Hi, we have a buyer for a tracked underwater hull-cleaning robot. They're an integrator fitting out one offshore customer's workboat, and they expect to repeat the package, so plan on 30 a year. The customer cleans supply ships and a few aluminium crew boats afloat, because docking them costs days. It has to clean 400 square metres an hour on open plating without hurting the antifouling, and get along bilges down to 1.8 m radius. It works in up to 1 knot of current. It also swims inspection dives on the moorings, so make it IP68 and good for 150 m.

The boat is fixed. Its bay takes 1.35 m long, 0.95 m wide and 0.85 m high, and two people can handle up to 150 kg in air with the davit. The robot is lifted on its own tether, so allow 3.5 kN for a heaving deck. The tether is 12 mm thick and brings 400 V DC, 6.5 kW and a fibre. Its plug has an M20 x 1.5 locking sleeve, 26 mm across. The boat's water pump gives 50 l/min at 170 bar at the end of its hose, which is G1/2. The pilot needs to see ahead and astern in murky water and know the speed over the hull. The customer also wants water-quality readings and a way to find a lost robot. After a leak or a lost link it must make itself safe and still be recoverable.

Expect 2,000 hours a year in sea water, with upkeep on deck using hand tools. This is a premium product: reliability comes before price, but don't spend for show. We're a machining and welding shop. At this volume there's no budget for large moulds or castings, and one welder does all the frames.

---

**Holding on while the water pushes off**

I start with the cleaning rate, because it sets the width. At 0.25 m/s, 400 m²/h needs 0.44 m of lane before any turns. The antifouling rules out stiff brushes, and the boat already has a pump, so I clean with water jets on spinning heads. One head with a 394 mm jet circle gives 0.394 x 0.252 x 3,600 = 357 m²/h, which is too little. One head of twice that width would make the robot nearly 1.5 m long, even reaching back between the tracks, and the bay takes 1.35 m. So two heads stand side by side, 400 mm apart. Together they sweep 788 mm, or 715 m²/h before overlap and turns.

Magnets would hold on steel, but not on the aluminium boats. The robot must swim anyway, so thrusters press it on. Eight 0.9 mm jets at 17 MPa react with 2 x 17 x 0.636 = 21.6 N each. They lean 30° back and 30° outward, so 75% of that acts off the hull: 130 N in all. The heads are 912 mm ahead of the sprockets, so the jets lift the bow with 118 N m.

Four vertical thrusters of 18 kgf, two at 591 mm and two at 200 mm from the sprockets, press it down with 2 x 176.5 x 0.791 = 279 N m. I estimate 37 N m for righting moment and current, which leaves 124 for hose and tether. Losing one bow thruster costs 104 N m, so the surface pump may run only while all four work.

Four horizontal thrusters of 12 kgf stand at 45°, so they give 4 x 118 x 0.707 = 333 N ahead, and somewhat less sideways, where two of them run in reverse. At 1 knot the broadside drag is about 80 N (0.5 m², coefficient 1.2), plus the hose and tether.

**Frame and buoyancy**

The frame is two rings of 30 x 30 x 3 mm 6061 tube joined by six posts. At 30 a year it needs only a saw, a drill and a welding jig. That gives our one welder 1.7 weeks for each; his hours aren't worked out yet. Where a screw crosses a tube, a sleeve or boss is welded through, so tightening can't crush the walls. The deck and mounting plates are laser-cut 5052.

The robot should float slightly, so a dead one can be hauled in. About 85 litres of foam at 200 kg/m³ should do that, rated for 190 m; the robot has to be weighed in sea water and the foam matched. The largest block lies on top, where it rights the robot. The blocks are routed and painted; a moulded shell would need the large tool we can't afford. The skid under the belly is polypropylene.

**Tracks**

The belts are 100 mm wide with a tooth pitch of 14 mm. The 36-tooth sprocket has a pitch radius of 80 mm, and at 30 rpm it gives 0.25 m/s. The thrusters less the jets press with 706 - 130 = 576 N. Even at a friction of 0.8 the tracks can use only 461 N, and two drives at 25 N m give 623 N. Each is a 200 W motor with a 100:1 planetary reducer, which its driver limits to 50 N m in short peaks.

With 750 N of belt pull 45 mm outboard of the outer 6004 bearing, that bearing sees 750 x 85/40 = 1.6 kN, against a static rating of about 5 kN. A dry motor can would put 15 bar across its shaft seal at depth. I fill it with oil and let a compensator hold it 0.3 bar above the sea.

On each side, all wheels stand out from one 15.88 mm plate with no outer plate, so a slackened belt slides off sideways. The idler and its slider move 24 mm back for this, by one screw in the hub and one jack screw. The wheels and shaft housings are turned and milled. The road wheels are acetal on 316 axles and run wet.

**Cleaning heads**

Four bent 316 arms are welded to each hub. The jets drive it with about 4 x 21.6 N x 60 mm = 5 N m, so no motor is needed. Water pressure pushes the 10 mm shaft end down with 17 x 78.5 = 1,335 N, which a ball thrust bearing takes. The swivel's bearings are packed in grease, and a 5 mm breather lets the sea's pressure reach it; otherwise the lip seals would see 15 bar.

The shrouds are spun from 316 sheet, which takes a mandrel instead of press tools. Sixteen soft silicone studs round each rim touch the paint before the steel can. Their small mould is the only one we make. The supply pipes are 20 x 3 mm tube, at 50 MPa under 17 MPa of water.

**Power, sensors and leads**

Thrusters take 5.44 kW, track motors 0.4 and auxiliaries 0.24. With 0.26 kW of converter loss that is 6.34 kW from the tether at rated load. I considered putting the converter in a housing. Its 260 W would have to leave through a tray and cap at about 1 K/W, which is hopeless. Potted in its own finned case it stands in the sea, and no housing holds 400 V.

Two turned aluminium housings hold control and power. Their 6 mm wall carries 1.5 x 140 / 12 = 18 MPa at 150 m, and the caps' 18 mm floors about 28 before their port holes, against a yield of about 240. Each cap has two O-rings. Every lead into them has a plug, with finger room round its sleeve. Thrusters, gearmotors, belts, bearings, seals, connectors, converter, sonar, cameras, lamps, Doppler log, water probe and beacon are bought.

**Lifting on the tether**

A 316 spear pivots 72° each way between two cheeks, so it follows a pull from ahead or astern. Its gland takes the tether's strength member, and the M30 thread lets the 26 mm plug sleeve through. Two solid 30 mm bars carry its base. Each sees 875 N x 227 mm = 199 N m at its bolt holes, or 66 MPa. The 20 mm pin sees about 86 MPa.

**Assembly and service**

The welded frame takes its bow float first, then the finished track units, pipes and swivels. Sensors, converter, remaining lower floats and thrusters follow, then the heads, housings and spear. The top float goes on last. For service the power tray draws out astern, and the control housing lifts out of its saddles once the top float is off. Anodes screw on from outside.

**Check against the brief**

- Cleaning rate: 715 m²/h gross leaves room for turns, but 400 net is to be tested. The two jet circles leave a 6 mm strip between them on flat plating. The next lane must overlap it if the jets don't spread enough. Lanes in pairs, the second shifted by one circle, cover both strips and still give 0.594 x 0.252 x 3,600 = 539 m²/h before turns. They only just meet, so the overlap that steering needs, and what it costs in rate, is to be tested.
- Aluminium hulls: met, nothing relies on magnetism. Care of the antifouling is to be tested.
- Bilge of 1.8 m: met lengthwise. The hull rises 28 mm between the tracks, the skid stands at 32, and the studs, at 22, fold aside. The heads are bolted rigidly, so the robot swims from lane to lane.
- Current of 1 knot: thrust is ample for the body; hose and tether drag are to be tested. On a mooring dive without the hose, 150 m of tether adds 1.8 m² x 1.2 x 136 Pa = 290 N, about half of it on the robot: some 230 N in all, against 333 ahead.
- 150 m and IP68: foam is rated for 190 m and the housings' connectors for 30 bar; the sealed assembly is to be tested. Thrusters, tether socket, sonar, cameras, Doppler log, water probe, lamps and beacon have no depth rating in the model yet, and must be ordered for 150 m.
- Size: met at 1,207 x 830 x 755 mm, in a bay of 1,350 x 950 x 850.
- Mass: met at 120 kg of 150; I expect up to 128 with cables and oil, to be weighed.
- Lift of 3.5 kN: met for a straight lift by the stresses above, against yields of about 240 MPa for the bars and 205 for the pin. A pull at full swing twists the bars, which has to be worked out. A sideways pull bends the spear, and is to be tested with a proof load.
- Tether, power and hose: met for the fits, with M20 x 1.5 and G1/2. Power is 6.34 kW of 6.5 at rated load, if the converter's loss is as estimated. The controller holds all drives together to 124 A, or 5.95 kW, so their short peaks can't take the tether above 5.95 + 0.24 + 0.27 = 6.46 kW. That loss must be measured, and the 124 A lowered if it's higher. Eight 0.9 mm jets pass about 50 l/min.
- Sight ahead, speed and water readings: met by the bought sensors, except speed. The Doppler log is only 94 mm from the hull, or 66 on the tightest bilge, so its minimum range must be confirmed before we order it; if that's over 66 mm, the track motors' encoders must give the speed on the hull. Astern there is only a camera with a ring light, so its range in murky water is to be tested; if it's too short, a second sonar must face astern.
- Finding a lost robot: met. If the tether parts, the 48 V is gone and the robot only floats up, so the beacon has its own battery. Its 48 Wh feed the 2 W strobe and sounder for 24 hours, and a water switch keeps them off on deck. The 48 V charges the battery, but it needs upkeep: its charge must be checked before each diving day.
- Leak or lost link: the water is dumped first, then the 48 V and 400 V go off, and the tether hauls the robot in. This relies on a dump valve at the pump and a 400 V cut-out on the boat, which aren't part of the robot. We deliver both with it: a valve for 170 bar and 50 l/min that opens when its current fails, and a cut-out for 400 V DC and 20 A. Their room on the boat has to be agreed with the buyer. To be tested.
- 2,000 hours a year: 0.6 kg of anodes give about 1,270 Ah / (0.23 A/m² x 1.1 m²) = 5,000 hours, an estimate. The life of seals and belts is to be tested. The swivels' grease needs topping up after each diving day.
- Upkeep on deck with hand tools: met for belts, nozzles, shrouds, the top float and anodes, which are held by screws, threads or the belt tensioner. Pressed bearings and seals need a bench, so one assembled swivel and one track drive come with the robot as spares. Each fits either side and is exchanged on deck; refilling a drive with oil there is to be tested.
- Price: not costed.

The weakest spot is the low side rail. I estimate that it yields at 1.8 to 2.6 kN on one sprocket, against 1.2 kN of weight, so the robot must be set down gently. I chose it for a light frame, but a heaving deck doesn't allow gentle landings, so this need is missed. A stronger rail alone doesn't cure it: the outer drive bearing reaches its static rating at 5 x 40/85 = 2.4 kN on the sprocket. The load of a hard landing has to be worked out first, then the rail's section and the bearing for it. Both gain weight, and the foam must be matched to them so that the robot still floats.

The model that follows doesn't have these changes yet. We can't release it before the rail, the bearing and the foam to match are settled, and the dump valve and the 400 V cut-out have their room on the boat.

design.py (build123d, millimetres) builds the pieces and their assembly, and ends with product, the parts list, where each made piece names the folder of its shop programs. Its other words: bodies: what moves as one, the first standing still; joins: how the copies of a body hold; joints: a tree, each at 0 in the pose drawn; stops: copies that meet at the end of a range; couples: gears, screws, belts and cables; rolls: how it runs on the floor; cables: drawn only; order: each copy with the way it comes from, and how far; show: about six seconds of the product at work; along: threaded on before the wire is fixed; carries: the load of its use; yearly: how many are made in a year; spec: the ratings, loads, sizes and flows of such a product; drives: what moves each axis; tools: tool points with their payload. Part 1 of 4:

FILE: design.py
"""Tracked underwater hull-cleaning robot: x across, y toward the stern, z up from the tracks' contact face; right and left as seen from ahead."""
from itertools import groupby
from math import cos, hypot, pi, radians, sin, sqrt, tan

from build123d import *


SIDES, HANDS = (1, -1), ("right", "left")
UP, DOWN, AHEAD, ASTERN, PLUS_X, MINUS_X = (0, 0, 1), (0, 0, -1), (0, -1, 0), (0, 1, 0), (1, 0, 0), (-1, 0, 0)
ON_BASE = (Align.CENTER, Align.CENTER, Align.MIN)
HANGING = (Align.CENTER, Align.CENTER, Align.MAX)
PITCH = {3: 0.5, 4: 0.7, 5: 0.8, 6: 1, 8: 1.25, 10: 1.5, 12: 1.75}
CLEAR = {3: 3.4, 4: 4.5, 5: 5.5, 6: 6.6, 8: 9, 10: 11, 12: 12.5}
G38, G12 = (16.66, 1.337), (20.96, 1.814)  # ISO 228 G3/8 and G1/2: diameter, pitch
EDGE = 0.5  # lead-in chamfer of turned pieces
CHROME = 0.025  # the seals' journals are drawn and ground under size by this coat, plated to size and polished

# ---------------------------------------------------------------- frame
TUBE, TUBE_WALL, TUBE_R = 30, 3, 1
RAIL_X, BOW_Y, CORNER, TOP_STERN_Y, LOW_STERN_Y = 282, -545, 43, 480, 378  # centre lines
LOW_Z, TOP_Z = 145, 327
MID_POST_Y, BEAM_Y, DRAIN = -58, 37, 8
PLATE, WELD_GAP = 6.35, 0.1
INSIDE, OUTSIDE = RAIL_X - TUBE / 2, RAIL_X + TUBE / 2
DECK_TOP, FRAME_TOP = LOW_Z + TUBE / 2, TOP_Z + TUBE / 2
DECK_Z, ROOF_Z = DECK_TOP - PLATE, FRAME_TOP - PLATE
SIDE_START, BOW_HALF = BOW_Y + CORNER, RAIL_X - CORNER
POST_LENGTH = TOP_Z - LOW_Z - TUBE
BOW_PLATE_Y, TONGUE_HALF, STERN_PLATE_Y = (-440, -342), 62, 368
TAB_WIDTH, TAB_HEIGHT, TAB_THICK = 50, 62, 9.53
FENDER, FENDER_Y, TIE_TAB, TIE_TAB_Y = (12, 16, 28), -381, (6, 16, 20), -283
RAIL_SLEEVE_D, TRACK_BOSS_D = 10, 12  # welded through the tubes and dressed flush, so that no screw crushes one
LEAD_HOLE = 26  # a sensor's lead passes it with its plug on

# ---------------------------------------------------------------- floats
FLOAT_HALF, FLOAT_Y, FLOAT_HEIGHT, NOSE_R, FLOAT_EDGE, FLOAT_CORNER = 299, (-559, 540), 78, 55, 8, 12
BOW_NOTCH_HALF, BOW_NOTCH_Y, STERN_NOTCH_HALF, STERN_NOTCH_Y = 72, -442, (55, 95), 484
REBATE_X, REBATE_Y, REBATE_HEIGHT = 270, (-397, 458), 43
WELL_D, HATCH, HATCH_EDGE = 134, (144, 150), 4
FLOAT_BOLT_X, FLOAT_BOLT_Y, SLEEVE_HOLE, BOLT_WELL_D = 235, (-418, 442), 16, 11
BELLY_HALF, BELLY_Y, BELLY_Z, SCALLOP_R, BELLY_WELL_D = 265, (-370, 375), (38, 147), 206, 110  # its stern end trims the robot level in sea water
WING_HALF, WING_Y, WING_TOP, TAIL_Y = 294, -246, 128, 361  # ahead of the tracks and at the stern the belly reaches out under the rails
FLANK_Y, NUT_NOTCH = -2, 34  # on the left it reaches out again astern of the tensioner, to float the converter
SKID = 6  # it stands 32 off a flat hull
ROOF_FLOAT_HALF, ROOF_FLOAT_Y, ROOF_FLOAT_HEIGHT = 264, (-170, 74), 29  # from the wells' centres
BOW_FLOAT_HEIGHT, BOW_FLOAT_Y, BOW_FLOAT_HALF, BOW_FLOAT_BAY = 30, (-415, -205), 290, (100, -375)
BROW_FLOAT = (145, 65, 48)  # two stand side by side between the swivels
SIDE_FLOAT, SIDE_FLOAT_AT, SIDE_FLOAT_INSERT = (143, 112, 115), (193.5, 108), 34
SLEEVE_LENGTH, INSERT_LENGTH = 30, 50

# ---------------------------------------------------------------- tracks: belt profile 14M
BELT_PITCH, BELT_WIDTH, PITCH_LINE, BELT_X, RUN_TEETH = 14, 100, 1.4, 365, 47
BELT_TOOTH, TREAD, GUIDE_WIDTH = (9.2, 6), (3, 1.5), 12  # width, height
WHEEL_TEETH, ROAD_TEETH, WHEEL_WIDTH = 36, 16, 96
GAP_R, GAP_DEPTH, GAP_FLARE, TIP_R, GUIDE_GROOVE = 4.85, 6.2, 7, 1.4, (14, 7)  # ISO 13050 H14M
WHEEL_R, ROAD_R = (round(teeth * BELT_PITCH / 2 / pi - PITCH_LINE, 1) for teeth in (WHEEL_TEETH, ROAD_TEETH))
AXLE_Z, IDLER_Y, ROAD_TOOTH = 90, -215, 14
DRIVE_Y = IDLER_Y + RUN_TEETH * BELT_PITCH
ROAD_Y, ROAD_Z = (IDLER_Y + ROAD_TOOTH * BELT_PITCH, DRIVE_Y - ROAD_TOOTH * BELT_PITCH), AXLE_Z - WHEEL_R + ROAD_R
ROLLER_D = 50
ROLLER_Y, ROLLER_Z = (IDLER_Y + DRIVE_Y) / 2, 2 * AXLE_Z + ROLLER_D / 2
DISH_D, WEB, BOSS_D, BOSS_LENGTH, BOSS_HOLE_R, CAP_HOLE_R = 134, 12, 56, 34, 22, 13
ROAD_RECESS, ROLLER_RECESS, COLLAR_RECESS = (42, 25), (28, 7), (32, 6)  # diameter, depth
TRACK_PLATE, TRACK_PLATE_Y, TRACK_PLATE_LOW = 15.88, (-255, 497), 30  # under 750 N of belt pull the end wheels stay parallel within 0.2 degrees
WINDOW, WINDOW_PITCH = (130, 44, 6), 175  # length, height, corner; a spanner reaches the jack screw and its nut through the first
TIGHTEN, SLACKEN = 6, 24  # the idler's travel; slack, it frees 48 of belt, and the guide rib needs 39 to pass over the wheels
TRACK_BOLT_Y = (-125, -30, 60, 170, 260, 350)  # reached from outside, between the wheels
PLATE_FACE, WHEEL_FACE, BOSS_FACE = OUTSIDE + TRACK_PLATE, BELT_X - WHEEL_WIDTH / 2, BELT_X - BOSS_LENGTH / 2
BUSH_FLANGE, END_PLAY, WHEEL_PLAY = 2, 0.2, 0.5  # acetal swells in water
# The belt is tensioned from outside: the screw in the idler's hub is eased, the jack screw pushes the slider ahead, and both are locked again.
SLIDER, SLIDER_TAIL, TONGUE, SLIDE_PLAY = (62, 30, 22), 47, (40, 16, 6), 0.4  # the tongue and the axle's spigot run in the plate's slot
JACK_BLOCK, JACK_AXIS, JACK_SCREW, JACK_SCREW_SPAN = (20, 44, 24), 16, 60, 30
JACK_Y = IDLER_Y + SLIDER_TAIL + SLACKEN + JACK_BLOCK[0] / 2

# ---------------------------------------------------------------- track drive
POD_D, CAN_D, CAN_BORE, CAN_LENGTH, POD_FLANGE, SPIGOT, NOSE_D = 98, 84, 76, 200, 12, 14, 56
POD_BOLT_R, CAN_SCREW_R, REDUCER_SCREW_R, LID, LID_PORT, LID_PLUG = 42, 43, 30, 10, 16, 31
REDUCER_X = OUTSIDE - POD_FLANGE - SPIGOT
CAN_X = OUTSIDE - POD_FLANGE - CAN_LENGTH
BEARING_X, SEAL_X, SHAFT_X, LIP_SEAL, SEAL_LEAD_IN = (274, 314), (329, 338), 234, (28, 40, 7), (3, 25.3)  # lead-in to DIN 3760: length, small end
OIL_WAY_D, OIL_WAY_R, OIL_WAY_SLANT, REDUCER_FLATS, DOWEL = 4, 30.5, 20, 54, (5, 12)
DOWEL_SLOT = (6, 5.1, 7)  # length, width, depth: the reducer's pilot centres it, and its two ISO 2338 dowels bear only the torque, in radial slots
REDUCER_LENGTH, MOTOR_LENGTH, MOTOR_D, RATIO = 78, 80, 52, 100
CAN_RING = (72, 5, 3.3)  # O-ring groove: root, from the end, width
WHEEL_KEY, REDUCER_KEY = (6, 28, 3.5), (6, 32, 3.5)  # DIN 6885 A: width, length, depth in the shaft; keys and dowels bear 95 N m, the motor's own peak
WHEEL_KEY_X, REDUCER_KEY_X = BELT_X, 252

# ---------------------------------------------------------------- cleaning heads
HEAD_X, HEAD_Y = 200, -469
SHROUD_TOP_Z, SHROUD_HEIGHT, SHROUD_R, SHROUD_SHEET, SHROUD_BEND = 120, 82, (130, 187, 198), 2.66, 5  # crown, foot, flange
SLOT_GROUPS, SLOT_STEP, SLOT_R, SLOT_WIDTH, SLOT_CORNER = 6, 7.5, (141, 176), 10, 3.5
VENT_R, VENT, SHROUD_PILOT, LEFT_SHROUD_TURN = 112, (26, 8), 50, 45
# The lanes run along a bilge, and the robot swims from one to the next. The soft studs stand clear down to a radius of 2.3 m, and fold aside down to 1.6 m.
STUDS, STUD_R, STUD_HOLE = 16, 193.5, 4.5
SWIVEL_D, NECK_D, SWIVEL_BOLT_R, SWIVEL_TOP, BLOCK_SCREW_R = 88, 56, 36, 182, 23
STACK_Z = dict(shaft=90, lower=124, ring=133, thrust=136, collar=145, breather=147, upper=150, retainer=159.1, weep=169, seal=177.5)
RETAINER_PILOT, WEEP_D, BREATHER_D, BREATHER_ANGLE = 2, 3, 5, 135
BLOCK_GAP = 0.3  # the inlet block stands clear of the neck and clamps the retainer, so the joint behind the face O-ring stays shut
HUB_D, HUB_Z, HUB_HEIGHT, ARM_Z, ARM_SOCKET_R = 44, 65, 43, 80, 16
ARMS, ARM_D, ARM_WALL, ARM_REACH, ARM_BEND, ARM_LEG = 4, 16, 2.5, 138, 24, 40  # the nozzles end above the shroud's rim
JET_LEAN, JET_SPLAY = 30, 30
ORIFICE, NOZZLE_LENGTH, THROAT_LENGTH, PIN_PORT_R, GASKET = 0.9, 14, 18, 2.2, 1.5  # 50 l/min at 170 bar
INLET_BLOCK, INLET_CORNER, INLET_Z = (50, 50, 34), 13, 199
PIPE_D, PIPE_WALL, PIPE_BEND, PIPE_X, PIPE_Z, DROP_X, PIPE_YAW = 20, 3, 30, 283, 366, 309, 20
FITTING_SEAT, MANIFOLD, MANIFOLD_SCREW_X = 18, (82, 36, 41), 20
CLAMP_Y, CLAMP_THICK, CLAMP_X, CLAMP_HEIGHT = (-268, 68, 414), 12.7, 273, 41

# ---------------------------------------------------------------- thrusters
LIFT_X, LIFT_Y, LIFT_Z = 198, (-148, 243), 280
SURGE_X, SURGE_Y = 168, (-380, 405)
DUCT_R, DUCT_BORE_R, DUCT_HALF, PAD_R, PAD_HOLES = 70, 60, 32, 75, (28, 34)
# About the sprockets, the four vertical thrusters hold the bow down with 279 N m, and the jets' 130 N lift it with 118.
LIFT_POD, SURGE_POD = (28, 97), (25, 85)  # radius and nose of the 18 kgf and the 12 kgf motor
SURGE_Z, LEAD_Z = ROOF_Z - PAD_R, -46

# ---------------------------------------------------------------- lifting spear
PIVOT_Z, SPEAR_TIP, SPEAR_HEEL = 443, 755, 24
SPEAR_D, SPEAR_FLATS, SPEAR_NECK, SPEAR_HEAD = 70, 42, 42, (58, 34)
GLAND_THREAD, GLAND_HEAD, GLAND_SLOT, TETHER_D = (30, 1.5, 22), (32, 4), (4, 2), 12  # the thread's core passes the tether's plug, 26 over its locking sleeve
# Below the gland the tether's tail bears no load. It runs down the slot astern of the pin and through the base, hangs between the housings in a bight that
# takes the spear's swing, and is clipped to the deck before it turns up to its socket at the frame's open side.
FAIRLEAD_Y, FAIRLEAD_D, FAIRLEAD_EDGE, TETHER_CLIP_AT, TETHER_CLIP_REACH = 4, 36, 8, (160, -50), 15
SOCKET_X, SOCKET_FLANGE, SOCKET_BACK, SOCKET_SCREW_X, SOCKET_PLATE = 236, (58, 32, 6), (26, 28, 22), 22, 61.8
SOCKET_THREAD, SOCKET_NECK, SOCKET_HOLE = (20, 1.5, 12), 3, 20.5  # M20 x 1.5 for the plug's locking sleeve
TETHER_SLEEVE, BLANK_GRIP = (26, 22), (18, 8, 14)  # while the tether is off, a blanking plug with the same sleeve keeps the contacts dry
SPEAR_SLOT, SPEAR_SLOT_TOP, FORK_WIDTH, FORK_HEIGHT, SPEAR_BUSH_D = 30, 623, 56, 48, 23
BASE, BASE_BOLT_X, CHEEK, CHEEK_SCREW_Y = (112, 120, 24), 40, 7.94, 20
CHEEK_HALF, CHEEK_SHOULDER, CHEEK_PEAK = 71, 440, (18, 468)
ROD_D, ROD_Y, ROD_Z, SPEAR_SWING = 14, 61, 433, 72.3
FRICTION_WASHER, SQUEEZE = (42, 20.5, 3), 0.75  # they hold 10 N m dry and 7 wet, and the spear's weight gives 4.9

# ---------------------------------------------------------------- electronics housings
# Every locking sleeve has 15 of finger room all round, so the power housing has plugs at both ends. Its tray, with the fuses, draws out astern: the tails of
# the bow cap are long enough to follow until their plugs are out of the tube. The control housing lifts out of its saddles.
HOUSING_Y, HOUSING_Z, HOUSING_LENGTH = (-190, 210), 235.5, 220  # control, power
HOUSING_D, HOUSING_WAIST, HOUSING_BORE, CAP_SCREW_R = 150, 140, 130, 70
CAP_FLANGE, CAP_SPIGOT, CAP_RECESS = 10, 22, (116, 14)
CAP_RINGS = [(124.4, 3.5, 4.7), (124.4, 12.5, 4.7)]
PORT_THREAD, SLEEVE_THREAD, BULKHEAD_HEX, PLUG_SLEEVE, PLUG_BOOT = (14, 1.5, 12), (16, 1.5, 12), (19, 6), (22, 22), (15, 26, 11)
SIGNAL_PORT, SIGNAL_THREAD, SIGNAL_HEX, SIGNAL_SLEEVE, SIGNAL_BOOT = (10, 1.5, 12), (12, 1, 10), (16, 6), (15, 18), (11, 18, 8)
SIGNAL_RING_R, SIGNAL_ANGLES, SIGNAL_INNER = 52, (17.5, 52.5, 87.5, 130), (16, 13)  # degrees from the top
SIGNAL_PORTS = [(s * x, z) for x, z in [*[(SIGNAL_RING_R * sin(radians(a)), SIGNAL_RING_R * cos(radians(a))) for a in SIGNAL_ANGLES], SIGNAL_INNER] for s in SIDES]
CONTROL_LEADS = ["camera bar", "sonar", "link", "beacon", "Doppler log", "stern camera", "right lamp", "left lamp", "water probe", "supply"]
CONTROL_PORTS = {**dict(zip(CONTROL_LEADS, SIGNAL_PORTS)), "depth sensor": (0, 30), "fibre": (0, -38)}
PORTS, END_PORTS = [*[(s * x, z) for x, z in ((22, 44), (49, 6), (36, -34)) for s in SIDES], (0, 6), (0, -49.5)], [(s * 20, 25) for s in SIDES]
STERN_LEADS = ["right stern vertical", "left stern vertical", "left stern horizontal", "right stern horizontal", "left track", "right track"]  # the first two cross over
BOW_LEADS = ["right bow vertical", "left bow vertical", "right bow horizontal", "left bow horizontal", "link"]
STERN_PORTS, BOW_PORTS = dict(zip([*STERN_LEADS, "minus", "plus"], PORTS)), dict(zip([*BOW_LEADS[:4], "vent", "spare", "link", "relief"], PORTS))
CAP_FLOOR, CAP_FACE = HOUSING_LENGTH / 2 - CAP_SPIGOT + CAP_RECESS[1], HOUSING_LENGTH / 2 + CAP_FLANGE
SADDLE_THICK, SADDLE_HALF, SADDLE_SPAN, SADDLE_FOOT_X, SADDLE_SCREW_X, SADDLE_GAP, SADDLE_LUG, SADDLE_BAND = 12.7, 92, 130, 45, 83, 1, 14, 6
TRAY_FLOOR, TRAY_WALL, TRAY_WIDTH, TRAY_TOP, TRAY_END, TRAY_LIP, TRAY_SCREW = 10, 8, 92, -17, 80, -3, (24, -10)
LEAK_RING, FOOT_THICK, FOOT_RIM, FOOT_SCREW_X = (127, 118, 1.5), 5, 8, 18
MODULE_X, LONG_MODULE_Y, SHORT_MODULE_Y = 28, (-52, 0), (32, 64)
BOARD, BOARD_Y, BOARD_SCREWS, BOARD_SPACER = (90, 150, 1.6), 4, (78, 136), 6
BOARD_Z = TRAY_TOP + BOARD_SPACER
CONTROL_PLUGS = {"left lamp": (-27, -68), "supply": (-14, -68), "depth sensor": (0, -68), "water probe": (14, -68), "right lamp": (27, -68),
                 "stern camera": (-36, -44), "beacon": (-23, -44), "sonar": (-10, -44), "camera bar": (3, -44), "link": (19, -44), "Doppler log": (36, -44),
                 "computer": (36, -22), "data": (-33, -12), "cap ring": (-33, 12), "foot ring": (-24, 68)}
POWER_ROWS = {"stern horizontal": (34, -33), "stern vertical": (31, -16), "bow vertical": (31, 20), "bow horizontal": (34, 37), "track": (34, 54)}
TERMINAL_X, TERMINAL_Y = (31, 17), 2  # two for plus on one side, two for minus on the other
POWER_PLUGS = {"link": (0, -67), "coil": (34, -52), "cap ring": (24, -69), "foot ring": (20, 69),
               **{f"{hand} {name}": (s * x if name == "stern vertical" else -s * x, y) for s, hand in zip(SIDES, HANDS) for name, (x, y) in POWER_ROWS.items()}}
CONVERTER, CONVERTER_AT, CONVERTER_SCREWS = (114, 90, 106), (-203, 4), (90, 50)
CONVERTER_INLET, CONVERTER_OUTLET, CONVERTER_LEADS = (-12, 26), (-30, 58), ((18, 45), (32, 80))  # 400 V, the control housing's supply, plus and minus: along, up
EARTH_STUDS, CONVERTER_STUD, EARTH_LUG = [(50, -18), (-124, -30)], (40, -22), (8, 16, 0.8)

# ---------------------------------------------------------------- sensors and lamps
SONAR, SONAR_Y, SONAR_SCREWS, SONAR_LEAD = (122, 124, 62), -512, [(-40, 8), (40, 8), (-40, 48), (40, 48)], (-24, 30)
CAMERA, CAMERA_SCREW_X, CAMERA_EAR = (236, 40, 35), 90, (42, 4, 26)
CAMERA_LEAD_X, CAMERA_ELBOW = 24, 14  # its lead leaves astern, under the rail
LAMP_X, LAMP_DROP, LAMP_TILT, LAMP_HALF, LAMP_BACK = 195, 33, 30, 28, 24
STERN_CAMERA_X = -238  # beside the power tray's way out
BRACKET_SHEET, BRACKET_BEND, BRACKET_WIDTH, BRACKET_TIP, BRACKET_SCREW_X = 3.04, 4, 22, 8, 11
GUARD, GUARD_Y, GUARD_SCREW_X = (24, 12, 82), -551, 6.5
BEACON_AT, BEACON_D, BEACON_HEIGHT, BEACON_SCREW_X, BEACON_LEAD_Y = (-197, 50), 56, 180, 15, 16  # its battery takes 70 of the height
PROBE_Y, PROBE_D, PROBE_FLANGE, PROBE_SCREW_X, PROBE_GLAND = -514, 20, (46, 26, 4), 17, (12, 14)  # it drops in from above
LOG_Y, LOG_SCREW_X, LOG_WELL_D, COMPENSATOR_AT = 20, 22, 130, (172, 12)
ANODE, ANODE_AT, BAR_ANODE, BAR_ANODE_X, BAR_ANODE_SCREW_X, BAR_ANODE_FOOT = (36, 14, 30), (65, -508), (140, 30, 26), 125, 45, 8  # all screwed on from outside
HOSE_X, HOSE_HEIGHT, CLIP_Y, CLIP_SCREW_X, BARB_Y, BARB_REACH = 100, 9, (90, 210, 330), 88, 8, 45  # the oil hoses along the deck
BARB_D = 4.5  # for polyurethane hose 6 x 4


# ================================================================ helpers
def both(*points):
    """Each point and its twin on the other side."""
    return [(s * p[0], *p[1:]) for s in SIDES for p in points]


def symmetric(*points):
    """A closed outline from its right half."""
    return [*points, *[(-x, y) for x, y in reversed(points)]]


def ring(radius, count, start=0):
    return [(radius * cos(radians(start + 360 * k / count)), radius * sin(radians(start + 360 * k / count))) for k in range(count)]


def grid(width, length):
    return both((width / 2, -length / 2), (width / 2, length / 2))


def level(points, z):
    return [(x, y, z) for x, y in points]


def seat(at, up, across=None):
    return Location(Plane(origin=at, x_dir=across, z_dir=up))


def plain(d, depth, along, places, **more):
    return [dict(at=at, along=along, d=d, depth=depth, **more) for at in places]


def tapped(size, depth, along, places, pitch=None, through=False, drilled=None, **more):
    """Tapped holes; a blind one is drilled three pitches deeper than its thread."""
    pitch = pitch or PITCH[size]
    core = round(size - pitch + 0.01, 1) if size < 14 else round(2 * (size - pitch)) / 2
    return plain(core, depth if through else drilled or depth + 3 * pitch, along, places, tap=size, pitch=pitch, tap_depth=depth, through=through, **more)


def drill(holes):
    """Cuts the holes into the piece that is being built."""
    for _, alike in groupby(holes, lambda hole: [value for key, value in hole.items() if key not in ("at", "along")]):
        hole, *others = alike
        with Locations(*[seat(each["at"], each["along"]) for each in (hole, *others)]):
            Cylinder(hole["d"] / 2, hole["depth"], align=ON_BASE, mode=Mode.SUBTRACT)
            if "tap" in hole:
                Cylinder(hole["tap"] / 2, hole["tap_depth"], align=ON_BASE, mode=Mode.SUBTRACT)
            if "countersink" in hole:
                Cone(hole["countersink"] / 2, 0, hole["countersink"] / 2, align=ON_BASE, mode=Mode.SUBTRACT)


def length_of(steps):
    return sum(step[1] for step in steps)


def stepped(steps):
    """(radius, z) points of steps (diameter, length) and tapers (diameter, length, end diameter), from z = 0 up."""
    points, z = [], 0
    for d, length, *end in steps:
        for point in ((d / 2, z), ((end[0] if end else d) / 2, z + length)):
            if point not in points:
                points.append(point)
        z += length
    return points


def turned_outline(outside, bore=None, edge=EDGE):
    """Half section of a turned piece, with a chamfer on each square outer corner."""
    corners = stepped(outside) + stepped(bore or [(0, length_of(outside))])[::-1]
    points = []
    for a, b, c in zip([corners[-1], *corners], corners, [*corners[1:], corners[0]]):
        before, after = Vector(b) - Vector(a), Vector(c) - Vector(b)
        if edge and b[0] > 0 and before.normalized().cross(after.normalized()).Z > 0.999:
            size = min(edge, 0.4 * before.length, 0.4 * after.length)
            points += [tuple(Vector(b) - before.normalized() * size)[:2], tuple(Vector(b) + after.normalized() * size)[:2]]
        else:
            points.append(b)
    return points


def half_section(points):
    return Plane.XZ * Face(Wire.make_polygon(points))


def turned(outside, bore=None, edge=EDGE):
    return half_section(turned_outline(outside, bore, edge))


def cut_grooves(grooves):
    """Outside grooves: root diameter, start, width."""
    for root, start, width in grooves:
        revolve(half_section([(root / 2, start), (root, start), (root, start + width), (root / 2, start + width)]), Axis.Z, mode=Mode.SUBTRACT)


def cut_flats(across, start, height):
    with Locations(*both((across, 0, start))):
        Box(across, 2 * across, height, align=ON_BASE, mode=Mode.SUBTRACT)


def outline(points, radius=0):
    """A flat outline with rounded corners."""
    with BuildSketch(mode=Mode.PRIVATE) as sketch:
        Polygon(*points, align=None)
        if radius:
            fillet(sketch.vertices(), radius)
    return sketch.sketch


def top_edges(part):
    return part.faces().sort_by(Axis.Z)[-1].outer_wire().edges()


# ================================================================ frame: welded square tube
def on_side(y):
    return y - SIDE_START


def sleeve_holes(along, places, d=RAIL_SLEEVE_D):
    return plain(d + 2 * WELD_GAP, TUBE, along, places)


def post_drains(*places):
    return plain(DRAIN, TUBE, UP, [(x, 0, -HALF) for x in places])


HALF = TUBE / 2
BAR_ANODE_SCREWS = both(*[(BAR_ANODE_X + s * BAR_ANODE_SCREW_X, TOP_STERN_Y + HALF) for s in SIDES])
RAILS = {  # length on the centre line, mitres, holes; the inside of the ring is +y. The top ring drains through the posts, and these through the low ring.
    "top_bow_rail": (2 * BOW_HALF, 22.5, 22.5,
                     sleeve_holes(ASTERN, [(BOW_HALF + s * CAMERA_SCREW_X, -HALF, 0) for s in SIDES])
                     + sleeve_holes(UP, [(BOW_HALF + s * LAMP_X + t * BRACKET_SCREW_X, 0, -HALF) for s in SIDES for t in SIDES])),
    "low_bow_rail": (2 * BOW_HALF, 22.5, 22.5,
                     sleeve_holes(UP, [(BOW_HALF + s * GUARD_SCREW_X, GUARD_Y - BOW_Y, -HALF) for s in SIDES])
                     + plain(DRAIN, TUBE_WALL, UP, [(BOW_HALF + s * HEAD_X, 0, -HALF) for s in SIDES])),
    "corner_rail": (CORNER * sqrt(2), 22.5, 22.5, post_drains(CORNER / sqrt(2))),
    "top_side_rail": (on_side(TOP_STERN_Y), 22.5, 45,
                      sleeve_holes(UP, [(on_side(y), 0, -HALF) for y in CLAMP_Y]) + plain(DRAIN, TUBE_WALL, ASTERN, [(on_side(s * BEAM_Y), -HALF, 0) for s in SIDES])
                      + post_drains(on_side(MID_POST_Y), on_side(LOW_STERN_Y))),
    "low_side_rail": (on_side(LOW_STERN_Y), 22.5, 45, sleeve_holes(ASTERN, [(on_side(y), -HALF, 0) for y in TRACK_BOLT_Y], TRACK_BOSS_D)
                      + post_drains(on_side(MID_POST_Y), on_side(LOW_STERN_Y - DRAIN))),
    "top_stern_rail": (2 * RAIL_X, 45, 45, sleeve_holes(UP, [(RAIL_X + s * MANIFOLD_SCREW_X, 0, -HALF) for s in SIDES]
                                                        + [(RAIL_X - STERN_CAMERA_X + s * BRACKET_SCREW_X, 0, -HALF) for s in SIDES])
                       + sleeve_holes(ASTERN, [(RAIL_X + x, -HALF, 0) for x, _ in BAR_ANODE_SCREWS], TRACK_BOSS_D)),
    "low_stern_rail": (2 * RAIL_X, 45, 45, plain(DRAIN, TUBE_WALL, ASTERN, [(RAIL_X + s * HEAD_X, -HALF, 0) for s in SIDES])),
    "post": (POST_LENGTH, 0, 0, []),
}
LIFT_BEAM_HOLES = (tapped(10, TUBE, DOWN, both((BASE_BOLT_X, 0, TUBE)), through=True)
                   + plain(CLEAR[5], TUBE, DOWN, [(BEACON_AT[0] + s * BEACON_SCREW_X, 0, TUBE) for s in SIDES]))
RAIL_SLEEVE = dict(outside=[(RAIL_SLEEVE_D, TUBE)], holes=plain(CLEAR[5], TUBE, UP, [(0, 0, 0)]), edge=0)
LAMP_BOSS = dict(outside=[(RAIL_SLEEVE_D, TUBE)], holes=tapped(4, 8, UP, [(0, 0, 0)]), edge=0)
TRACK_BOSS = dict(outside=[(TRACK_BOSS_D, TUBE)], holes=tapped(6, 18, UP, [(0, 0, 0)]), edge=0)


def rail(length, start, end, holes):
    with BuildPart() as part:
        with BuildSketch(Plane.YZ.offset(-TUBE)):
            RectangleRounded(TUBE, TUBE, TUBE_R)
            Rectangle(TUBE - 2 * TUBE_WALL, TUBE - 2 * TUBE_WALL, mode=Mode.SUBTRACT)
        extrude(amount=length + 2 * TUBE)
        split(bisect_by=Plane((0, 0, 0), z_dir=(1, -tan(radians(start)), 0)))
        split(bisect_by=Plane((length, 0, 0), z_dir=(-1, -tan(radians(end)), 0)))
        drill(holes)
    return part.part


def make_top_bow_rail():
    return rail(*RAILS["top_bow_rail"])


def make_low_bow_rail():
    return rail(*RAILS["low_bow_rail"])


def make_corner_rail():
    return rail(*RAILS["corner_rail"])


def make_top_side_rail():
    return rail(*RAILS["top_side_rail"])


def make_low_side_rail():
    return rail(*RAILS["low_side_rail"])


def make_top_stern_rail():
    return rail(*RAILS["top_stern_rail"])


def make_low_stern_rail():
    return rail(*RAILS["low_stern_rail"])


def make_lift_beam():  # solid bar: 70 MPa under a lift of three times the weight
    return block((2 * INSIDE, TUBE, TUBE), LIFT_BEAM_HOLES)


def make_rail_sleeve():
    return round_piece(**RAIL_SLEEVE)


def make_lamp_boss():
    return round_piece(**LAMP_BOSS)


def make_track_boss():  # four more of them carry the bar anodes
    return round_piece(**TRACK_BOSS)


def make_post():
    return rail(*RAILS["post"])


TIE_TAB_HOLES = plain(6, TIE_TAB[0], MINUS_X, [(TIE_TAB[0] / 2, 0, TIE_TAB[1] / 2)])


def make_fender():  # it stands ahead of the pipe's drop
    return block(FENDER, [])


def make_tie_tab():
    return block(TIE_TAB, TIE_TAB_HOLES)


HEADS = both((HEAD_X, HEAD_Y))
WELLS = both(*[(LIFT_X, y) for y in LIFT_Y])
SWIVEL_BOLTS = [(x + u, y + v) for x, y in HEADS for u, v in ring(SWIVEL_BOLT_R, 4)]
SADDLE_Y = [y + s * SADDLE_SPAN / 2 for y in HOUSING_Y for s in (-1, 1)]
SADDLE_FEET = [(s * SADDLE_FOOT_X, y) for y in SADDLE_Y for s in SIDES]
FLOAT_BOLTS = both(*[(FLOAT_BOLT_X, y) for y in FLOAT_BOLT_Y])
BROW_FLOATS = both((BROW_FLOAT[0] / 2, BOW_FLOAT_Y[0] - BROW_FLOAT[1] / 2))
WING_BOLTS = both((235, -290))
BOW_FLOAT_BOLTS = WING_BOLTS + BROW_FLOATS
SIDE_FLOAT_BOLTS = both(*[(SIDE_FLOAT_AT[0] + s * SIDE_FLOAT_INSERT, SIDE_FLOAT_AT[1]) for s in SIDES])
BELLY_BOLTS, SKID_INSERTS = both((140, -65), (125, 305)), [(0, -335), *both((240, -235), (240, 60), (240, 315))]
CONVERTER_BOLTS = [(CONVERTER_AT[0] + u, CONVERTER_AT[1] + v) for u, v in grid(*CONVERTER_SCREWS)]
ANODES, PROBE_SCREWS = both(ANODE_AT), both((PROBE_SCREW_X, PROBE_Y))
COMPENSATOR_SCREWS = [(COMPENSATOR_AT[0] + s * 20, COMPENSATOR_AT[1]) for s in SIDES]
LOG_SCREWS = both((LOG_SCREW_X, LOG_Y))
SURGE_PLACES = [seat((s * SURGE_X, y, SURGE_Z), (s * toe, 1, 0), UP) for s in SIDES for y, toe in zip(SURGE_Y, (1, -1))]
LIFT_PLACES = [seat((x, y, LIFT_Z), UP, (x, 0, 0)) for x, y in WELLS]
PAD_POINTS = [(PAD_R, u, v) for u, v in grid(*PAD_HOLES)]
SURGE_SCREWS = [tuple((place * Pos(point)).position)[:2] for place in SURGE_PLACES for point in PAD_POINTS]
CLIPS = both(*[(CLIP_SCREW_X, y) for y in CLIP_Y])
DECK_HOLES = (tapped(4, PLATE, DOWN, level([*CLIPS, *EARTH_STUDS, *PROBE_SCREWS, TETHER_CLIP_AT], PLATE), through=True)
              + tapped(6, PLATE, DOWN, level(ANODES, PLATE), through=True))


def make_deck():
    half, bow, stern = INSIDE - WELD_GAP, BOW_Y + HALF + WELD_GAP, LOW_STERN_Y - HALF - WELD_GAP
    corner = CORNER - (HALF + WELD_GAP) * (2 - sqrt(2))
    with BuildPart() as part:
        with BuildSketch():
            Polygon(*symmetric((half - corner, bow), (half, bow + corner), (half, stern)), align=None)
            for d, places in ((NECK_D + 0.4, HEADS), (BELLY_WELL_D, WELLS), (34, both((128, -504))), (PROBE_D + 0.5, [(0, PROBE_Y)]), (LEAD_HOLE, [(0, LOG_Y)]),
                              (CLEAR[6], SWIVEL_BOLTS + SADDLE_FEET + BOW_FLOAT_BOLTS + SIDE_FLOAT_BOLTS + BELLY_BOLTS + COMPENSATOR_SCREWS + CONVERTER_BOLTS + LOG_SCREWS)):
                with Locations(*places):
                    Circle(d / 2, mode=Mode.SUBTRACT)
            with Locations(*[(0, y) for y in HOUSING_Y], (0, -350)):  # windows that let water round the housings
                RectangleRounded(150, 90, 20, mode=Mode.SUBTRACT)
        extrude(amount=PLATE)
        drill(DECK_HOLES)
    return part.part


BOW_PLATE_HOLES = plain(CLEAR[5], PLATE, DOWN, level([p for p in SURGE_SCREWS if p[1] < 0], PLATE), countersink=11.2) \
    + plain(CLEAR[5], PLATE, DOWN, level([(x, SONAR_Y + y) for x, y in SONAR_SCREWS], PLATE))
STERN_PLATE_HOLES = plain(CLEAR[5], PLATE, DOWN, level([p for p in SURGE_SCREWS if p[1] > 0], PLATE), countersink=11.2)


def make_bow_plate():
    half, bow = INSIDE - WELD_GAP, BOW_Y + HALF + WELD_GAP
    with BuildPart() as part:
        with BuildSketch() as plan:
            Polygon(*symmetric((TONGUE_HALF, bow), (TONGUE_HALF, BOW_PLATE_Y[0]), (half, BOW_PLATE_Y[0]), (half, BOW_PLATE_Y[1])), align=None)
            fillet(plan.vertices().sort_by_distance((0, BOW_PLATE_Y[0], 0))[:2], 15)
            with Locations(*both((FLOAT_BOLT_X, FLOAT_BOLT_Y[0]))):
                Circle(CLEAR[6] / 2, mode=Mode.SUBTRACT)
            with Locations((SONAR_LEAD[0], SONAR_Y + SONAR_LEAD[1])):
                Circle(LEAD_HOLE / 2, mode=Mode.SUBTRACT)
            with Locations((0, sum(BOW_PLATE_Y) / 2)):
                SlotOverall(200, 50, mode=Mode.SUBTRACT)
        extrude(amount=PLATE)
        drill(BOW_PLATE_HOLES)
    return part.part


def make_stern_plate():
    half, stern = INSIDE - WELD_GAP, TOP_STERN_Y - HALF - WELD_GAP
    with BuildPart() as part:
        with BuildSketch():
            Polygon(*symmetric((half, STERN_PLATE_Y), (half, stern)), align=None)
            with Locations(*both((FLOAT_BOLT_X, FLOAT_BOLT_Y[1]))):
                Circle(CLEAR[6] / 2, mode=Mode.SUBTRACT)
            with Locations(*both((80, (STERN_PLATE_Y + stern) / 2))):
                SlotOverall(80, 50, mode=Mode.SUBTRACT)
        extrude(amount=PLATE)
        drill(STERN_PLATE_HOLES)
    return part.part


SOCKET_SCREWS = both((SOCKET_SCREW_X, 0))
SOCKET_PLATE_HOLES = tapped(5, PLATE, DOWN, level(SOCKET_SCREWS, PLATE), through=True)


def make_socket_plate():  # between the lift beams
    with BuildPart() as part:
        with BuildSketch():
            Rectangle(SOCKET_PLATE, 2 * (BEAM_Y - HALF - WELD_GAP))
            Circle(SOCKET_HOLE / 2, mode=Mode.SUBTRACT)
        extrude(amount=PLATE)
        drill(SOCKET_PLATE_HOLES)
    return part.part


TAB_HOLES = plain(CLEAR[5], TAB_THICK, DOWN, level(grid(*PAD_HOLES), TAB_THICK))


def make_thruster_tab():
    top = TOP_Z - HALF - LIFT_Z
    with BuildPart() as part:
        with BuildSketch() as plan:
            Polygon(*symmetric((TAB_WIDTH / 2, top - TAB_HEIGHT), (TAB_WIDTH / 2, top)), align=None)
            fillet(plan.vertices().group_by(Axis.Y)[0], 4)
        extrude(amount=TAB_THICK)
        drill(TAB_HOLES)
    return part.part


# ================================================================ floats: rigid buoyancy foam under a red skin
TOP_FLOAT_HOLES = plain(SLEEVE_HOLE, SLEEVE_LENGTH, UP, level(FLOAT_BOLTS, 0))
BOLT_WELLS = plain(BOLT_WELL_D, FLOAT_HEIGHT - SLEEVE_LENGTH, DOWN, level(FLOAT_BOLTS, FLOAT_HEIGHT))


def make_top_float():
    bow, stern = FLOAT_Y
    with BuildPart() as part:
        with BuildSketch() as plan:
            Polygon(*symmetric((BOW_NOTCH_HALF, BOW_NOTCH_Y), (BOW_NOTCH_HALF, bow), (FLOAT_HALF, bow), (FLOAT_HALF, stern),
                               (STERN_NOTCH_HALF[1], stern), (STERN_NOTCH_HALF[0], STERN_NOTCH_Y)), align=None)
            fillet([v for v in plan.vertices() if v.Y > bow + 1], FLOAT_CORNER)
        extrude(amount=FLOAT_HEIGHT)
        fillet(top_edges(part).filter_by(Axis.X).group_by(Axis.Y)[0], NOSE_R)
        nose_edges = [e for e in part.edges() if e.center().Y < bow + NOSE_R and e.bounding_box().size.Z > 1]
        fillet(nose_edges + [e for e in top_edges(part) if e.center().Y > bow + NOSE_R + 1], FLOAT_EDGE)
        with BuildSketch():  # thruster wells and the beacon's hole
            with Locations(*WELLS):
                Circle(WELL_D / 2)
            with Locations(BEACON_AT):
                Circle(BEACON_D / 2 + 3)
        extrude(amount=FLOAT_HEIGHT, mode=Mode.SUBTRACT)
        fillet([e for w in part.faces().sort_by(Axis.Z)[-1].inner_wires() for e in w.edges()], FLOAT_EDGE)
        with BuildSketch():  # hatch round the spear's base
            RectangleRounded(*HATCH, FLOAT_CORNER)
        extrude(amount=FLOAT_HEIGHT, mode=Mode.SUBTRACT)
        fillet(part.faces().sort_by(Axis.Z)[-1].inner_wires().sort_by_distance((0, 0, FLOAT_HEIGHT))[0].edges(), HATCH_EDGE)
        with BuildSketch():  # rebate for the pipes
            Polygon(*symmetric((2 * FLOAT_HALF, REBATE_Y[0]), (2 * FLOAT_HALF, 2 * stern)), align=None)
            add(outline(symmetric((REBATE_X, bow), (REBATE_X, REBATE_Y[1])), FLOAT_CORNER), mode=Mode.SUBTRACT)
            with Locations(*both((REBATE_X, REBATE_Y[0]))):
                Rectangle(2 * FLOAT_CORNER, 2 * FLOAT_CORNER, mode=Mode.SUBTRACT)
            with Locations(*both((REBATE_X + FLOAT_CORNER, REBATE_Y[0] + FLOAT_CORNER))):
                Circle(FLOAT_CORNER)
        extrude(amount=REBATE_HEIGHT, mode=Mode.SUBTRACT)
        drill(TOP_FLOAT_HOLES + BOLT_WELLS)
    return part.part


BELLY_HEIGHT = BELLY_Z[1] - BELLY_Z[0]
BELLY_HOLES = plain(SLEEVE_HOLE, BELLY_HEIGHT, UP, level(BELLY_BOLTS, 0)) + plain(SLEEVE_HOLE, INSERT_LENGTH, UP, level(SKID_INSERTS, 0))
SKID_HOLES = plain(CLEAR[6], SKID, UP, level(BELLY_BOLTS + SKID_INSERTS, 0), countersink=13.5)


def belly_plan():
    bow, stern = BELLY_Y
    with BuildSketch(mode=Mode.PRIVATE) as plan:
        Polygon(*symmetric((WING_HALF, bow), (WING_HALF, WING_Y), (BELLY_HALF, WING_Y), (BELLY_HALF, stern)), align=None)
        with Locations((-WING_HALF, FLANK_Y)):
            Rectangle(WING_HALF, stern - FLANK_Y, align=(Align.MIN, Align.MIN))
        with Locations((-WING_HALF, ROAD_Y[1])):
            Rectangle(2 * (WING_HALF - BELLY_HALF), NUT_NOTCH, mode=Mode.SUBTRACT)
        with Locations(*HEADS):
            Circle(SCALLOP_R, mode=Mode.SUBTRACT)
        fillet(plan.vertices(), FLOAT_CORNER)
        with Locations(*WELLS):
            Circle(BELLY_WELL_D / 2, mode=Mode.SUBTRACT)
        with Locations((0, LOG_Y)):
            Circle(LOG_WELL_D / 2, mode=Mode.SUBTRACT)
    return plan.sketch


def make_belly_float():
    with BuildPart() as part:
        extrude(belly_plan(), amount=BELLY_HEIGHT)
        with Locations(*both((BELLY_HALF + HALF, 0, WING_TOP - BELLY_Z[0]))):  # room for the side rails
            Box(TUBE, -2 * BOW_Y, TUBE, align=ON_BASE, mode=Mode.SUBTRACT)
        with Locations((0, TAIL_Y + HALF, WING_TOP - BELLY_Z[0])):  # and for the stern rail
            Box(2 * OUTSIDE, TUBE, TUBE, align=ON_BASE, mode=Mode.SUBTRACT)
        drill(BELLY_HOLES)
    return part.part


def make_skid_plate():
    with BuildPart() as part:
        extrude(belly_plan(), amount=SKID)
        drill(SKID_HOLES)
    return part.part


def make_roof_float():  # it hangs under the top float, inside the upper ring
    with BuildPart() as part:
        with BuildSketch() as plan:
            Polygon(*symmetric(*[(ROOF_FLOAT_HALF, y) for y in ROOF_FLOAT_Y]), align=None)
            with Locations(*both((LIFT_X + WELL_D / 2, WELL_D / 2))):
                Rectangle(2 * WELL_D, WELL_D, mode=Mode.SUBTRACT)
            with Locations(*both((LIFT_X + WELL_D / 2, 0))):
                SlotCenterToCenter(WELL_D, WELL_D, mode=Mode.SUBTRACT)
            fillet([v for v in plan.vertices() if abs(v.X) > ROOF_FLOAT_HALF - 1 or v.Y > 1], FLOAT_CORNER)
        extrude(amount=ROOF_FLOAT_HEIGHT)
        fillet(part.faces().sort_by(Axis.Z)[0].edges(), FLOAT_EDGE)
    return part.part


BOW_FLOAT_HOLES = plain(SLEEVE_HOLE, BOW_FLOAT_HEIGHT, UP, level(WING_BOLTS, 0))


def make_bow_float():
    (bow, stern), (bay_x, bay_y) = BOW_FLOAT_Y, BOW_FLOAT_BAY
    diagonal = HEAD_X - HEAD_Y - 2 * PIPE_D  # its shoulders run beside the pipes
    with BuildPart() as part:
        with BuildSketch() as plan:
            Polygon(*symmetric((diagonal + bow, bow), (BOW_FLOAT_HALF, BOW_FLOAT_HALF - diagonal), (BOW_FLOAT_HALF, stern), (bay_x, stern), (bay_x, bay_y)), align=None)
            fillet(plan.vertices(), FLOAT_CORNER)
        extrude(amount=BOW_FLOAT_HEIGHT)
        fillet(top_edges(part), FLOAT_EDGE)
        drill(BOW_FLOAT_HOLES)
    return part.part


SIDE_FLOAT_HOLES = plain(SLEEVE_HOLE, INSERT_LENGTH, UP, both((SIDE_FLOAT_INSERT, 0, 0)))
BROW_FLOAT_HOLES = plain(SLEEVE_HOLE, BROW_FLOAT[2], UP, [(0, 0, 0)])


def float_block(size, holes):
    with BuildPart() as part:
        with BuildSketch():
            RectangleRounded(*size[:2], FLOAT_CORNER)
        extrude(amount=size[2])
        fillet(top_edges(part), FLOAT_EDGE)
        drill(holes)
    return part.part


def make_side_float():
    return float_block(SIDE_FLOAT, SIDE_FLOAT_HOLES)

def make_brow_float():
    return float_block(BROW_FLOAT, BROW_FLOAT_HOLES)


def round_piece(outside, bore=None, grooves=(), holes=(), edge=EDGE, flats=None):
    """A turned and drilled piece, with or without spanner flats. Steps are (diameter, length) from z = 0 up."""
    with BuildPart() as part:
        revolve(turned(outside, bore, edge), Axis.Z)
        cut_grooves(grooves)
        if flats:
            cut_flats(*flats)
        drill(holes)
    return part.part


def tapped_end(size, depth, z):
    return tapped(size, depth, DOWN if z else UP, [(0, 0, z)])


FLOAT_SLEEVE = dict(outside=[(SLEEVE_HOLE - 0.1, SLEEVE_LENGTH)], holes=plain(CLEAR[6], SLEEVE_LENGTH, DOWN, [(0, 0, SLEEVE_LENGTH)]))
FLOAT_INSERT = dict(outside=[(SLEEVE_HOLE - 0.1, INSERT_LENGTH)], holes=tapped_end(6, 12, INSERT_LENGTH))
BELLY_POST = dict(outside=[(SLEEVE_HOLE - 0.1, DECK_Z - BELLY_Z[0])], holes=tapped_end(6, 12, 0) + tapped_end(6, 12, DECK_Z - BELLY_Z[0]))


def make_float_sleeve():
    return round_piece(**FLOAT_SLEEVE)


def make_float_insert():
    return round_piece(**FLOAT_INSERT)


def make_belly_post():  # it carries the skid plate's load through the foam to the deck
    return round_piece(**BELLY_POST)


# ================================================================ tracks
POD_BOLTS = [(DRIVE_Y + u, AXLE_Z + v) for u, v in ring(POD_BOLT_R, 4, 45)]
JACK_SCREWS = [(JACK_Y, AXLE_Z + s * JACK_SCREW_SPAN / 2) for s in SIDES]
TRACK_BOLTS, TONGUE_RUN = [(y, LOW_Z) for y in TRACK_BOLT_Y], TONGUE[0] - TONGUE[1]
STUB_AXLES = [(ROAD_Y[0], ROAD_Z), (ROAD_Y[1], ROAD_Z), (ROLLER_Y, ROLLER_Z)]
TRACK_PLATE_HOLES = (tapped(5, TRACK_PLATE, DOWN, level(JACK_SCREWS, TRACK_PLATE), through=True)
                     + plain(CLEAR[6], TRACK_PLATE, DOWN, level(TRACK_BOLTS + POD_BOLTS, TRACK_PLATE)) + plain(12.1, TRACK_PLATE, DOWN, level(STUB_AXLES, TRACK_PLATE)))


def make_track_plate():
    (bow, stern), nose, chin, ear = TRACK_PLATE_Y, 60, 35, 20
    with BuildPart() as part:
        with BuildSketch():
            add(outline([(bow, AXLE_Z - chin), (bow + nose, TRACK_PLATE_LOW), (stern - nose / 2, TRACK_PLATE_LOW), (stern, AXLE_Z - chin), (stern, AXLE_Z + chin), (stern - nose, DECK_TOP),
                         (ROLLER_Y + 1.5 * ear, DECK_TOP), (ROLLER_Y + ear, ROLLER_Z + ear), (ROLLER_Y - ear, ROLLER_Z + ear), (ROLLER_Y - 1.5 * ear, DECK_TOP),
                         (bow + nose, DECK_TOP), (bow, AXLE_Z + chin)], 15))
            with Locations((DRIVE_Y, AXLE_Z)):
                Circle(NOSE_D / 2, mode=Mode.SUBTRACT)
            with Locations((IDLER_Y + (TONGUE_RUN + SLACKEN - TIGHTEN) / 2, AXLE_Z)):
                SlotCenterToCenter(TIGHTEN + SLACKEN + TONGUE_RUN, TONGUE[1] + SLIDE_PLAY, mode=Mode.SUBTRACT)
            with Locations((ROLLER_Y, AXLE_Z)), GridLocations(WINDOW_PITCH, 0, 3, 1):
                RectangleRounded(*WINDOW, mode=Mode.SUBTRACT)
        extrude(amount=TRACK_PLATE)
        drill(TRACK_PLATE_HOLES)
    return part.part


def gap_flank(radius, off=0):
    """Half of a 14M groove that lies on +x, or a path that far off it: the root, the flank's two ends, the rim, and the centre of the tip's radius."""
    flare = radians(GAP_FLARE)
    centre, along, across = Vector(radius - GAP_DEPTH + GAP_R, 0), Vector(cos(flare), sin(flare)), Vector(-sin(flare), cos(flare))
    beside = centre + across * (GAP_R + TIP_R)
    tip = beside + along * (sqrt(beside.dot(along) ** 2 + (radius - TIP_R) ** 2 - beside.length ** 2) - beside.dot(along))
    return centre - Vector(GAP_R - off, 0), centre + across * (GAP_R - off), tip - across * (TIP_R + off), tip + tip.normalized() * (TIP_R + off), tip


def tooth_gaps(radius, teeth):
    """The grooves of a wheel: a round root between flaring flanks, which run out over rounded tips."""
    root, foot, shoulder, rim, _ = gap_flank(radius)
    with BuildSketch(mode=Mode.PRIVATE) as gap:
        with BuildLine():
            RadiusArc(root, foot, GAP_R)
            Line(foot, shoulder)
            RadiusArc(shoulder, rim, -TIP_R)
            Polyline(rim, (radius + 1, rim.Y), (radius + 1, 0))
            mirror(about=Plane.XZ)
        make_face()
    return Sketch([Rot(0, 0, 360 * k / teeth) * gap.face() for k in range(teeth)])


def guide_groove(radius):
    return [(2 * (radius - GUIDE_GROOVE[1]), (WHEEL_WIDTH - GUIDE_GROOVE[0]) / 2, GUIDE_GROOVE[0])]


def end_wheel_blank(bore):
    return dict(outside=[(2 * WHEEL_R, WHEEL_WIDTH)], bore=[(DISH_D, BOSS_DEPTH), (bore, BOSS_LENGTH), (DISH_D, BOSS_DEPTH)], grooves=guide_groove(WHEEL_R),
                holes=plain(CLEAR[5], BOSS_LENGTH, UP, level(BOSS_HOLES, BOSS_DEPTH)))


DISH_DEPTH, BOSS_DEPTH = (WHEEL_WIDTH - WEB) / 2, (WHEEL_WIDTH - BOSS_LENGTH) / 2
BOSS_HOLES = ring(BOSS_HOLE_R, 4, 45)
SPROCKET, IDLER = end_wheel_blank(20), end_wheel_blank(26)
KEYWAY_TO = 12.8  # DIN 6885, 6 mm key in a 20 bore


def end_wheel(blank, keyway):
    with BuildPart() as part:
        add(round_piece(**blank))
        extrude(tooth_gaps(WHEEL_R, WHEEL_TEETH), amount=WHEEL_WIDTH, dir=UP, mode=Mode.SUBTRACT)
        dish = [(BOSS_D / 2, BOSS_DEPTH), (DISH_D / 2, BOSS_DEPTH), (DISH_D / 2, DISH_DEPTH), (BOSS_D / 2, DISH_DEPTH)]
        revolve(half_section(dish), Axis.Z, mode=Mode.SUBTRACT)
        revolve(half_section([(r, WHEEL_WIDTH - z) for r, z in dish]), Axis.Z, mode=Mode.SUBTRACT)
        if keyway:
            Box(KEYWAY_TO, WHEEL_KEY[0], WHEEL_WIDTH, align=(Align.MIN, Align.CENTER, Align.MIN), mode=Mode.SUBTRACT)
    return part.part


def make_sprocket():
    return end_wheel(SPROCKET, keyway=True)


def make_idler():
    return end_wheel(IDLER, keyway=False)


HUB_FACE = WHEEL_FACE + COLLAR_RECESS[1]
ROAD_HUB, ROLLER_HUB = (WHEEL_WIDTH - COLLAR_RECESS[1] - depth for _, depth in (ROAD_RECESS, ROLLER_RECESS))
ROAD_WHEEL = dict(outside=[(2 * ROAD_R, WHEEL_WIDTH)], bore=[COLLAR_RECESS, (16, ROAD_HUB), ROAD_RECESS], grooves=guide_groove(ROAD_R))
TOP_ROLLER = dict(outside=[(ROLLER_D, WHEEL_WIDTH)], bore=[COLLAR_RECESS, (16, ROLLER_HUB), ROLLER_RECESS])


def make_road_wheel():
    with BuildPart() as part:
        add(round_piece(**ROAD_WHEEL))
        extrude(tooth_gaps(ROAD_R, ROAD_TEETH), amount=WHEEL_WIDTH, dir=UP, mode=Mode.SUBTRACT)
    return part.part


def make_top_roller():
    return round_piece(**TOP_ROLLER)


def stub_axle(hub):
    """M12 stud, collar and journal, with a tapped end for the cap."""
    outside = [(12, STUD_LENGTH), (28, COLLAR), (15.85, hub + 2 * WHEEL_PLAY)]
    return dict(outside=outside, holes=tapped_end(6, 12, length_of(outside)))


STUD_LENGTH, STUD_THREAD, COLLAR, IDLER_SPIGOT, IDLER_COLLAR = 35, 22, HUB_FACE - PLATE_FACE - WHEEL_PLAY, 9, 10
AXLE_FLATS = (24, STUD_LENGTH, 7)  # across, start, height
ROAD_AXLE, ROLLER_AXLE = stub_axle(ROAD_HUB), stub_axle(ROLLER_HUB)
IDLER_END = BOSS_FACE + BOSS_LENGTH + BUSH_FLANGE + WHEEL_PLAY
IDLER_AXLE = dict(outside=[(TONGUE[1], IDLER_SPIGOT), (44, IDLER_COLLAR), (30, BOSS_FACE - BUSH_FLANGE - WHEEL_PLAY - PLATE_FACE - IDLER_COLLAR),
                           (19.9, BOSS_LENGTH + 2 * BUSH_FLANGE + 2 * WHEEL_PLAY)], bore=[(CLEAR[8], IDLER_END - PLATE_FACE + IDLER_SPIGOT)])
IDLER_BUSH = dict(outside=[(34, BUSH_FLANGE), (26.08, 16)], bore=[(20.2, BUSH_FLANGE + 16)])  # pressed in, the bore closes to 20.1
HUB_CAP = dict(outside=[(40, 2.5), (40, 1.5, 37)], bore=[(CLEAR[8], 4)], holes=plain(4, 4, DOWN, level(ring(CAP_HOLE_R, 6), 4)))
AXLE_CAP = dict(outside=[(24, 3)], bore=[(CLEAR[6], 3)])


def make_road_axle():
    return round_piece(**ROAD_AXLE, flats=AXLE_FLATS)


def make_roller_axle():
    return round_piece(**ROLLER_AXLE, flats=AXLE_FLATS)


def make_idler_axle():  # hollow: the screw through it draws its collar and the slider against the plate
    return round_piece(**IDLER_AXLE)


def make_idler_bush():
    return round_piece(**IDLER_BUSH)


def make_hub_cap():
    return round_piece(**HUB_CAP)


def make_axle_cap():
    return round_piece(**AXLE_CAP)


SLIDER_HOLES = tapped(8, TONGUE[2] + SLIDER[2], UP, [(0, 0, -TONGUE[2])], through=True)
JACK_BLOCK_HOLES = plain(CLEAR[5], JACK_BLOCK[2], DOWN, [(0, s * JACK_SCREW_SPAN / 2, JACK_BLOCK[2]) for s in SIDES]) \
    + tapped(6, JACK_BLOCK[0], MINUS_X, [(JACK_BLOCK[0] / 2, 0, JACK_AXIS)], through=True)


def block(size, holes):
    with BuildPart() as part:
        Box(*size, align=ON_BASE)
        drill(holes)
    return part.part


def make_slider():
    with BuildPart() as part:
        with Locations((SLIDER_TAIL - SLIDER[0] / 2, 0, 0)):
            Box(*SLIDER, align=ON_BASE)
        with BuildSketch():
            with Locations((TONGUE_RUN / 2, 0)):
                SlotOverall(*TONGUE[:2])
        extrude(amount=-TONGUE[2])
        drill(SLIDER_HOLES)
    return part.part


def make_jack_block():
    return block(JACK_BLOCK, JACK_BLOCK_HOLES)


def make_belt():
    """Corded rubber track: 14M teeth and a guide rib inside, cross ribs outside. It lies round the idler at the origin."""
    run, half_turn = RUN_TEETH * BELT_PITCH, WHEEL_TEETH // 2

    def at(tooth, radius, along=0):
        """A point beside that tooth, at that distance from the line between the axles."""
        lap, tooth = divmod(tooth, RUN_TEETH + half_turn)
        angle = max(tooth - RUN_TEETH, 0) * pi / half_turn
        x, y = min(tooth, RUN_TEETH) * BELT_PITCH + radius * sin(angle) + along * cos(angle), -radius * cos(angle) + along * sin(angle)
        return (run - x, -y) if lap else (x, y)

    teeth = range(2 * (RUN_TEETH + half_turn))
    with BuildPart() as part:
        with BuildSketch():
            Polygon(*[at(k / 2, AXLE_Z - depth, along) for k in range(2 * len(teeth)) for depth, along in ((0, -TREAD[0] / 2), (TREAD[1], 0), (0, TREAD[0] / 2))], align=None)
            with Locations((run / 2, 0)):
                SlotCenterToCenter(run, 2 * WHEEL_R, mode=Mode.SUBTRACT)
            with Locations(*[at(k, WHEEL_R - BELT_TOOTH[1] + BELT_TOOTH[0] / 2) for k in teeth]):  # without their root fillets
                Circle(BELT_TOOTH[0] / 2)
        extrude(amount=BELT_WIDTH / 2, both=True)
        with BuildSketch():
            with Locations((run / 2, 0)):
                SlotCenterToCenter(run, 2 * (WHEEL_R + 5))
                SlotCenterToCenter(run, 2 * (WHEEL_R - BELT_TOOTH[1] - END_PLAY), mode=Mode.SUBTRACT)
        extrude(amount=GUIDE_WIDTH / 2, both=True)
    return part.part


# ================================================================ track drive: oil-filled
# The oil reaches the bearings by the lower way and drives their air out by the upper; it passes the spacer's holes and the open bearings to the inner seal.
# That holds only the compensator's 0.3 bar: the sea is let in behind the outer one, which keeps off grit.
NOSE_LENGTH, REDUCER_SEAT, SPACER_SPAN = SEAL_X[1] + LIP_SEAL[2] - OUTSIDE, REDUCER_X - 1 - SHAFT_X, BEARING_X[1] - BEARING_X[0] - 12
SEAL_VENTS = [hole for s in SIDES for hole in plain(1.5, (NOSE_D - LIP_SEAL[1]) / 2 + 1, (0, -s, 0), [(0, s * NOSE_D / 2, SEAL_X[1] - 1 - REDUCER_X)])]
OIL_WAYS = [hole for s in SIDES for way in [Vector(0, -s * sin(radians(OIL_WAY_SLANT)), cos(radians(OIL_WAY_SLANT)))]
            for hole in plain(OIL_WAY_D, 36, tuple(way), [tuple(Vector(0, s * OIL_WAY_R, 0) - way)])]
DOWELS = ring(REDUCER_SCREW_R, 2)
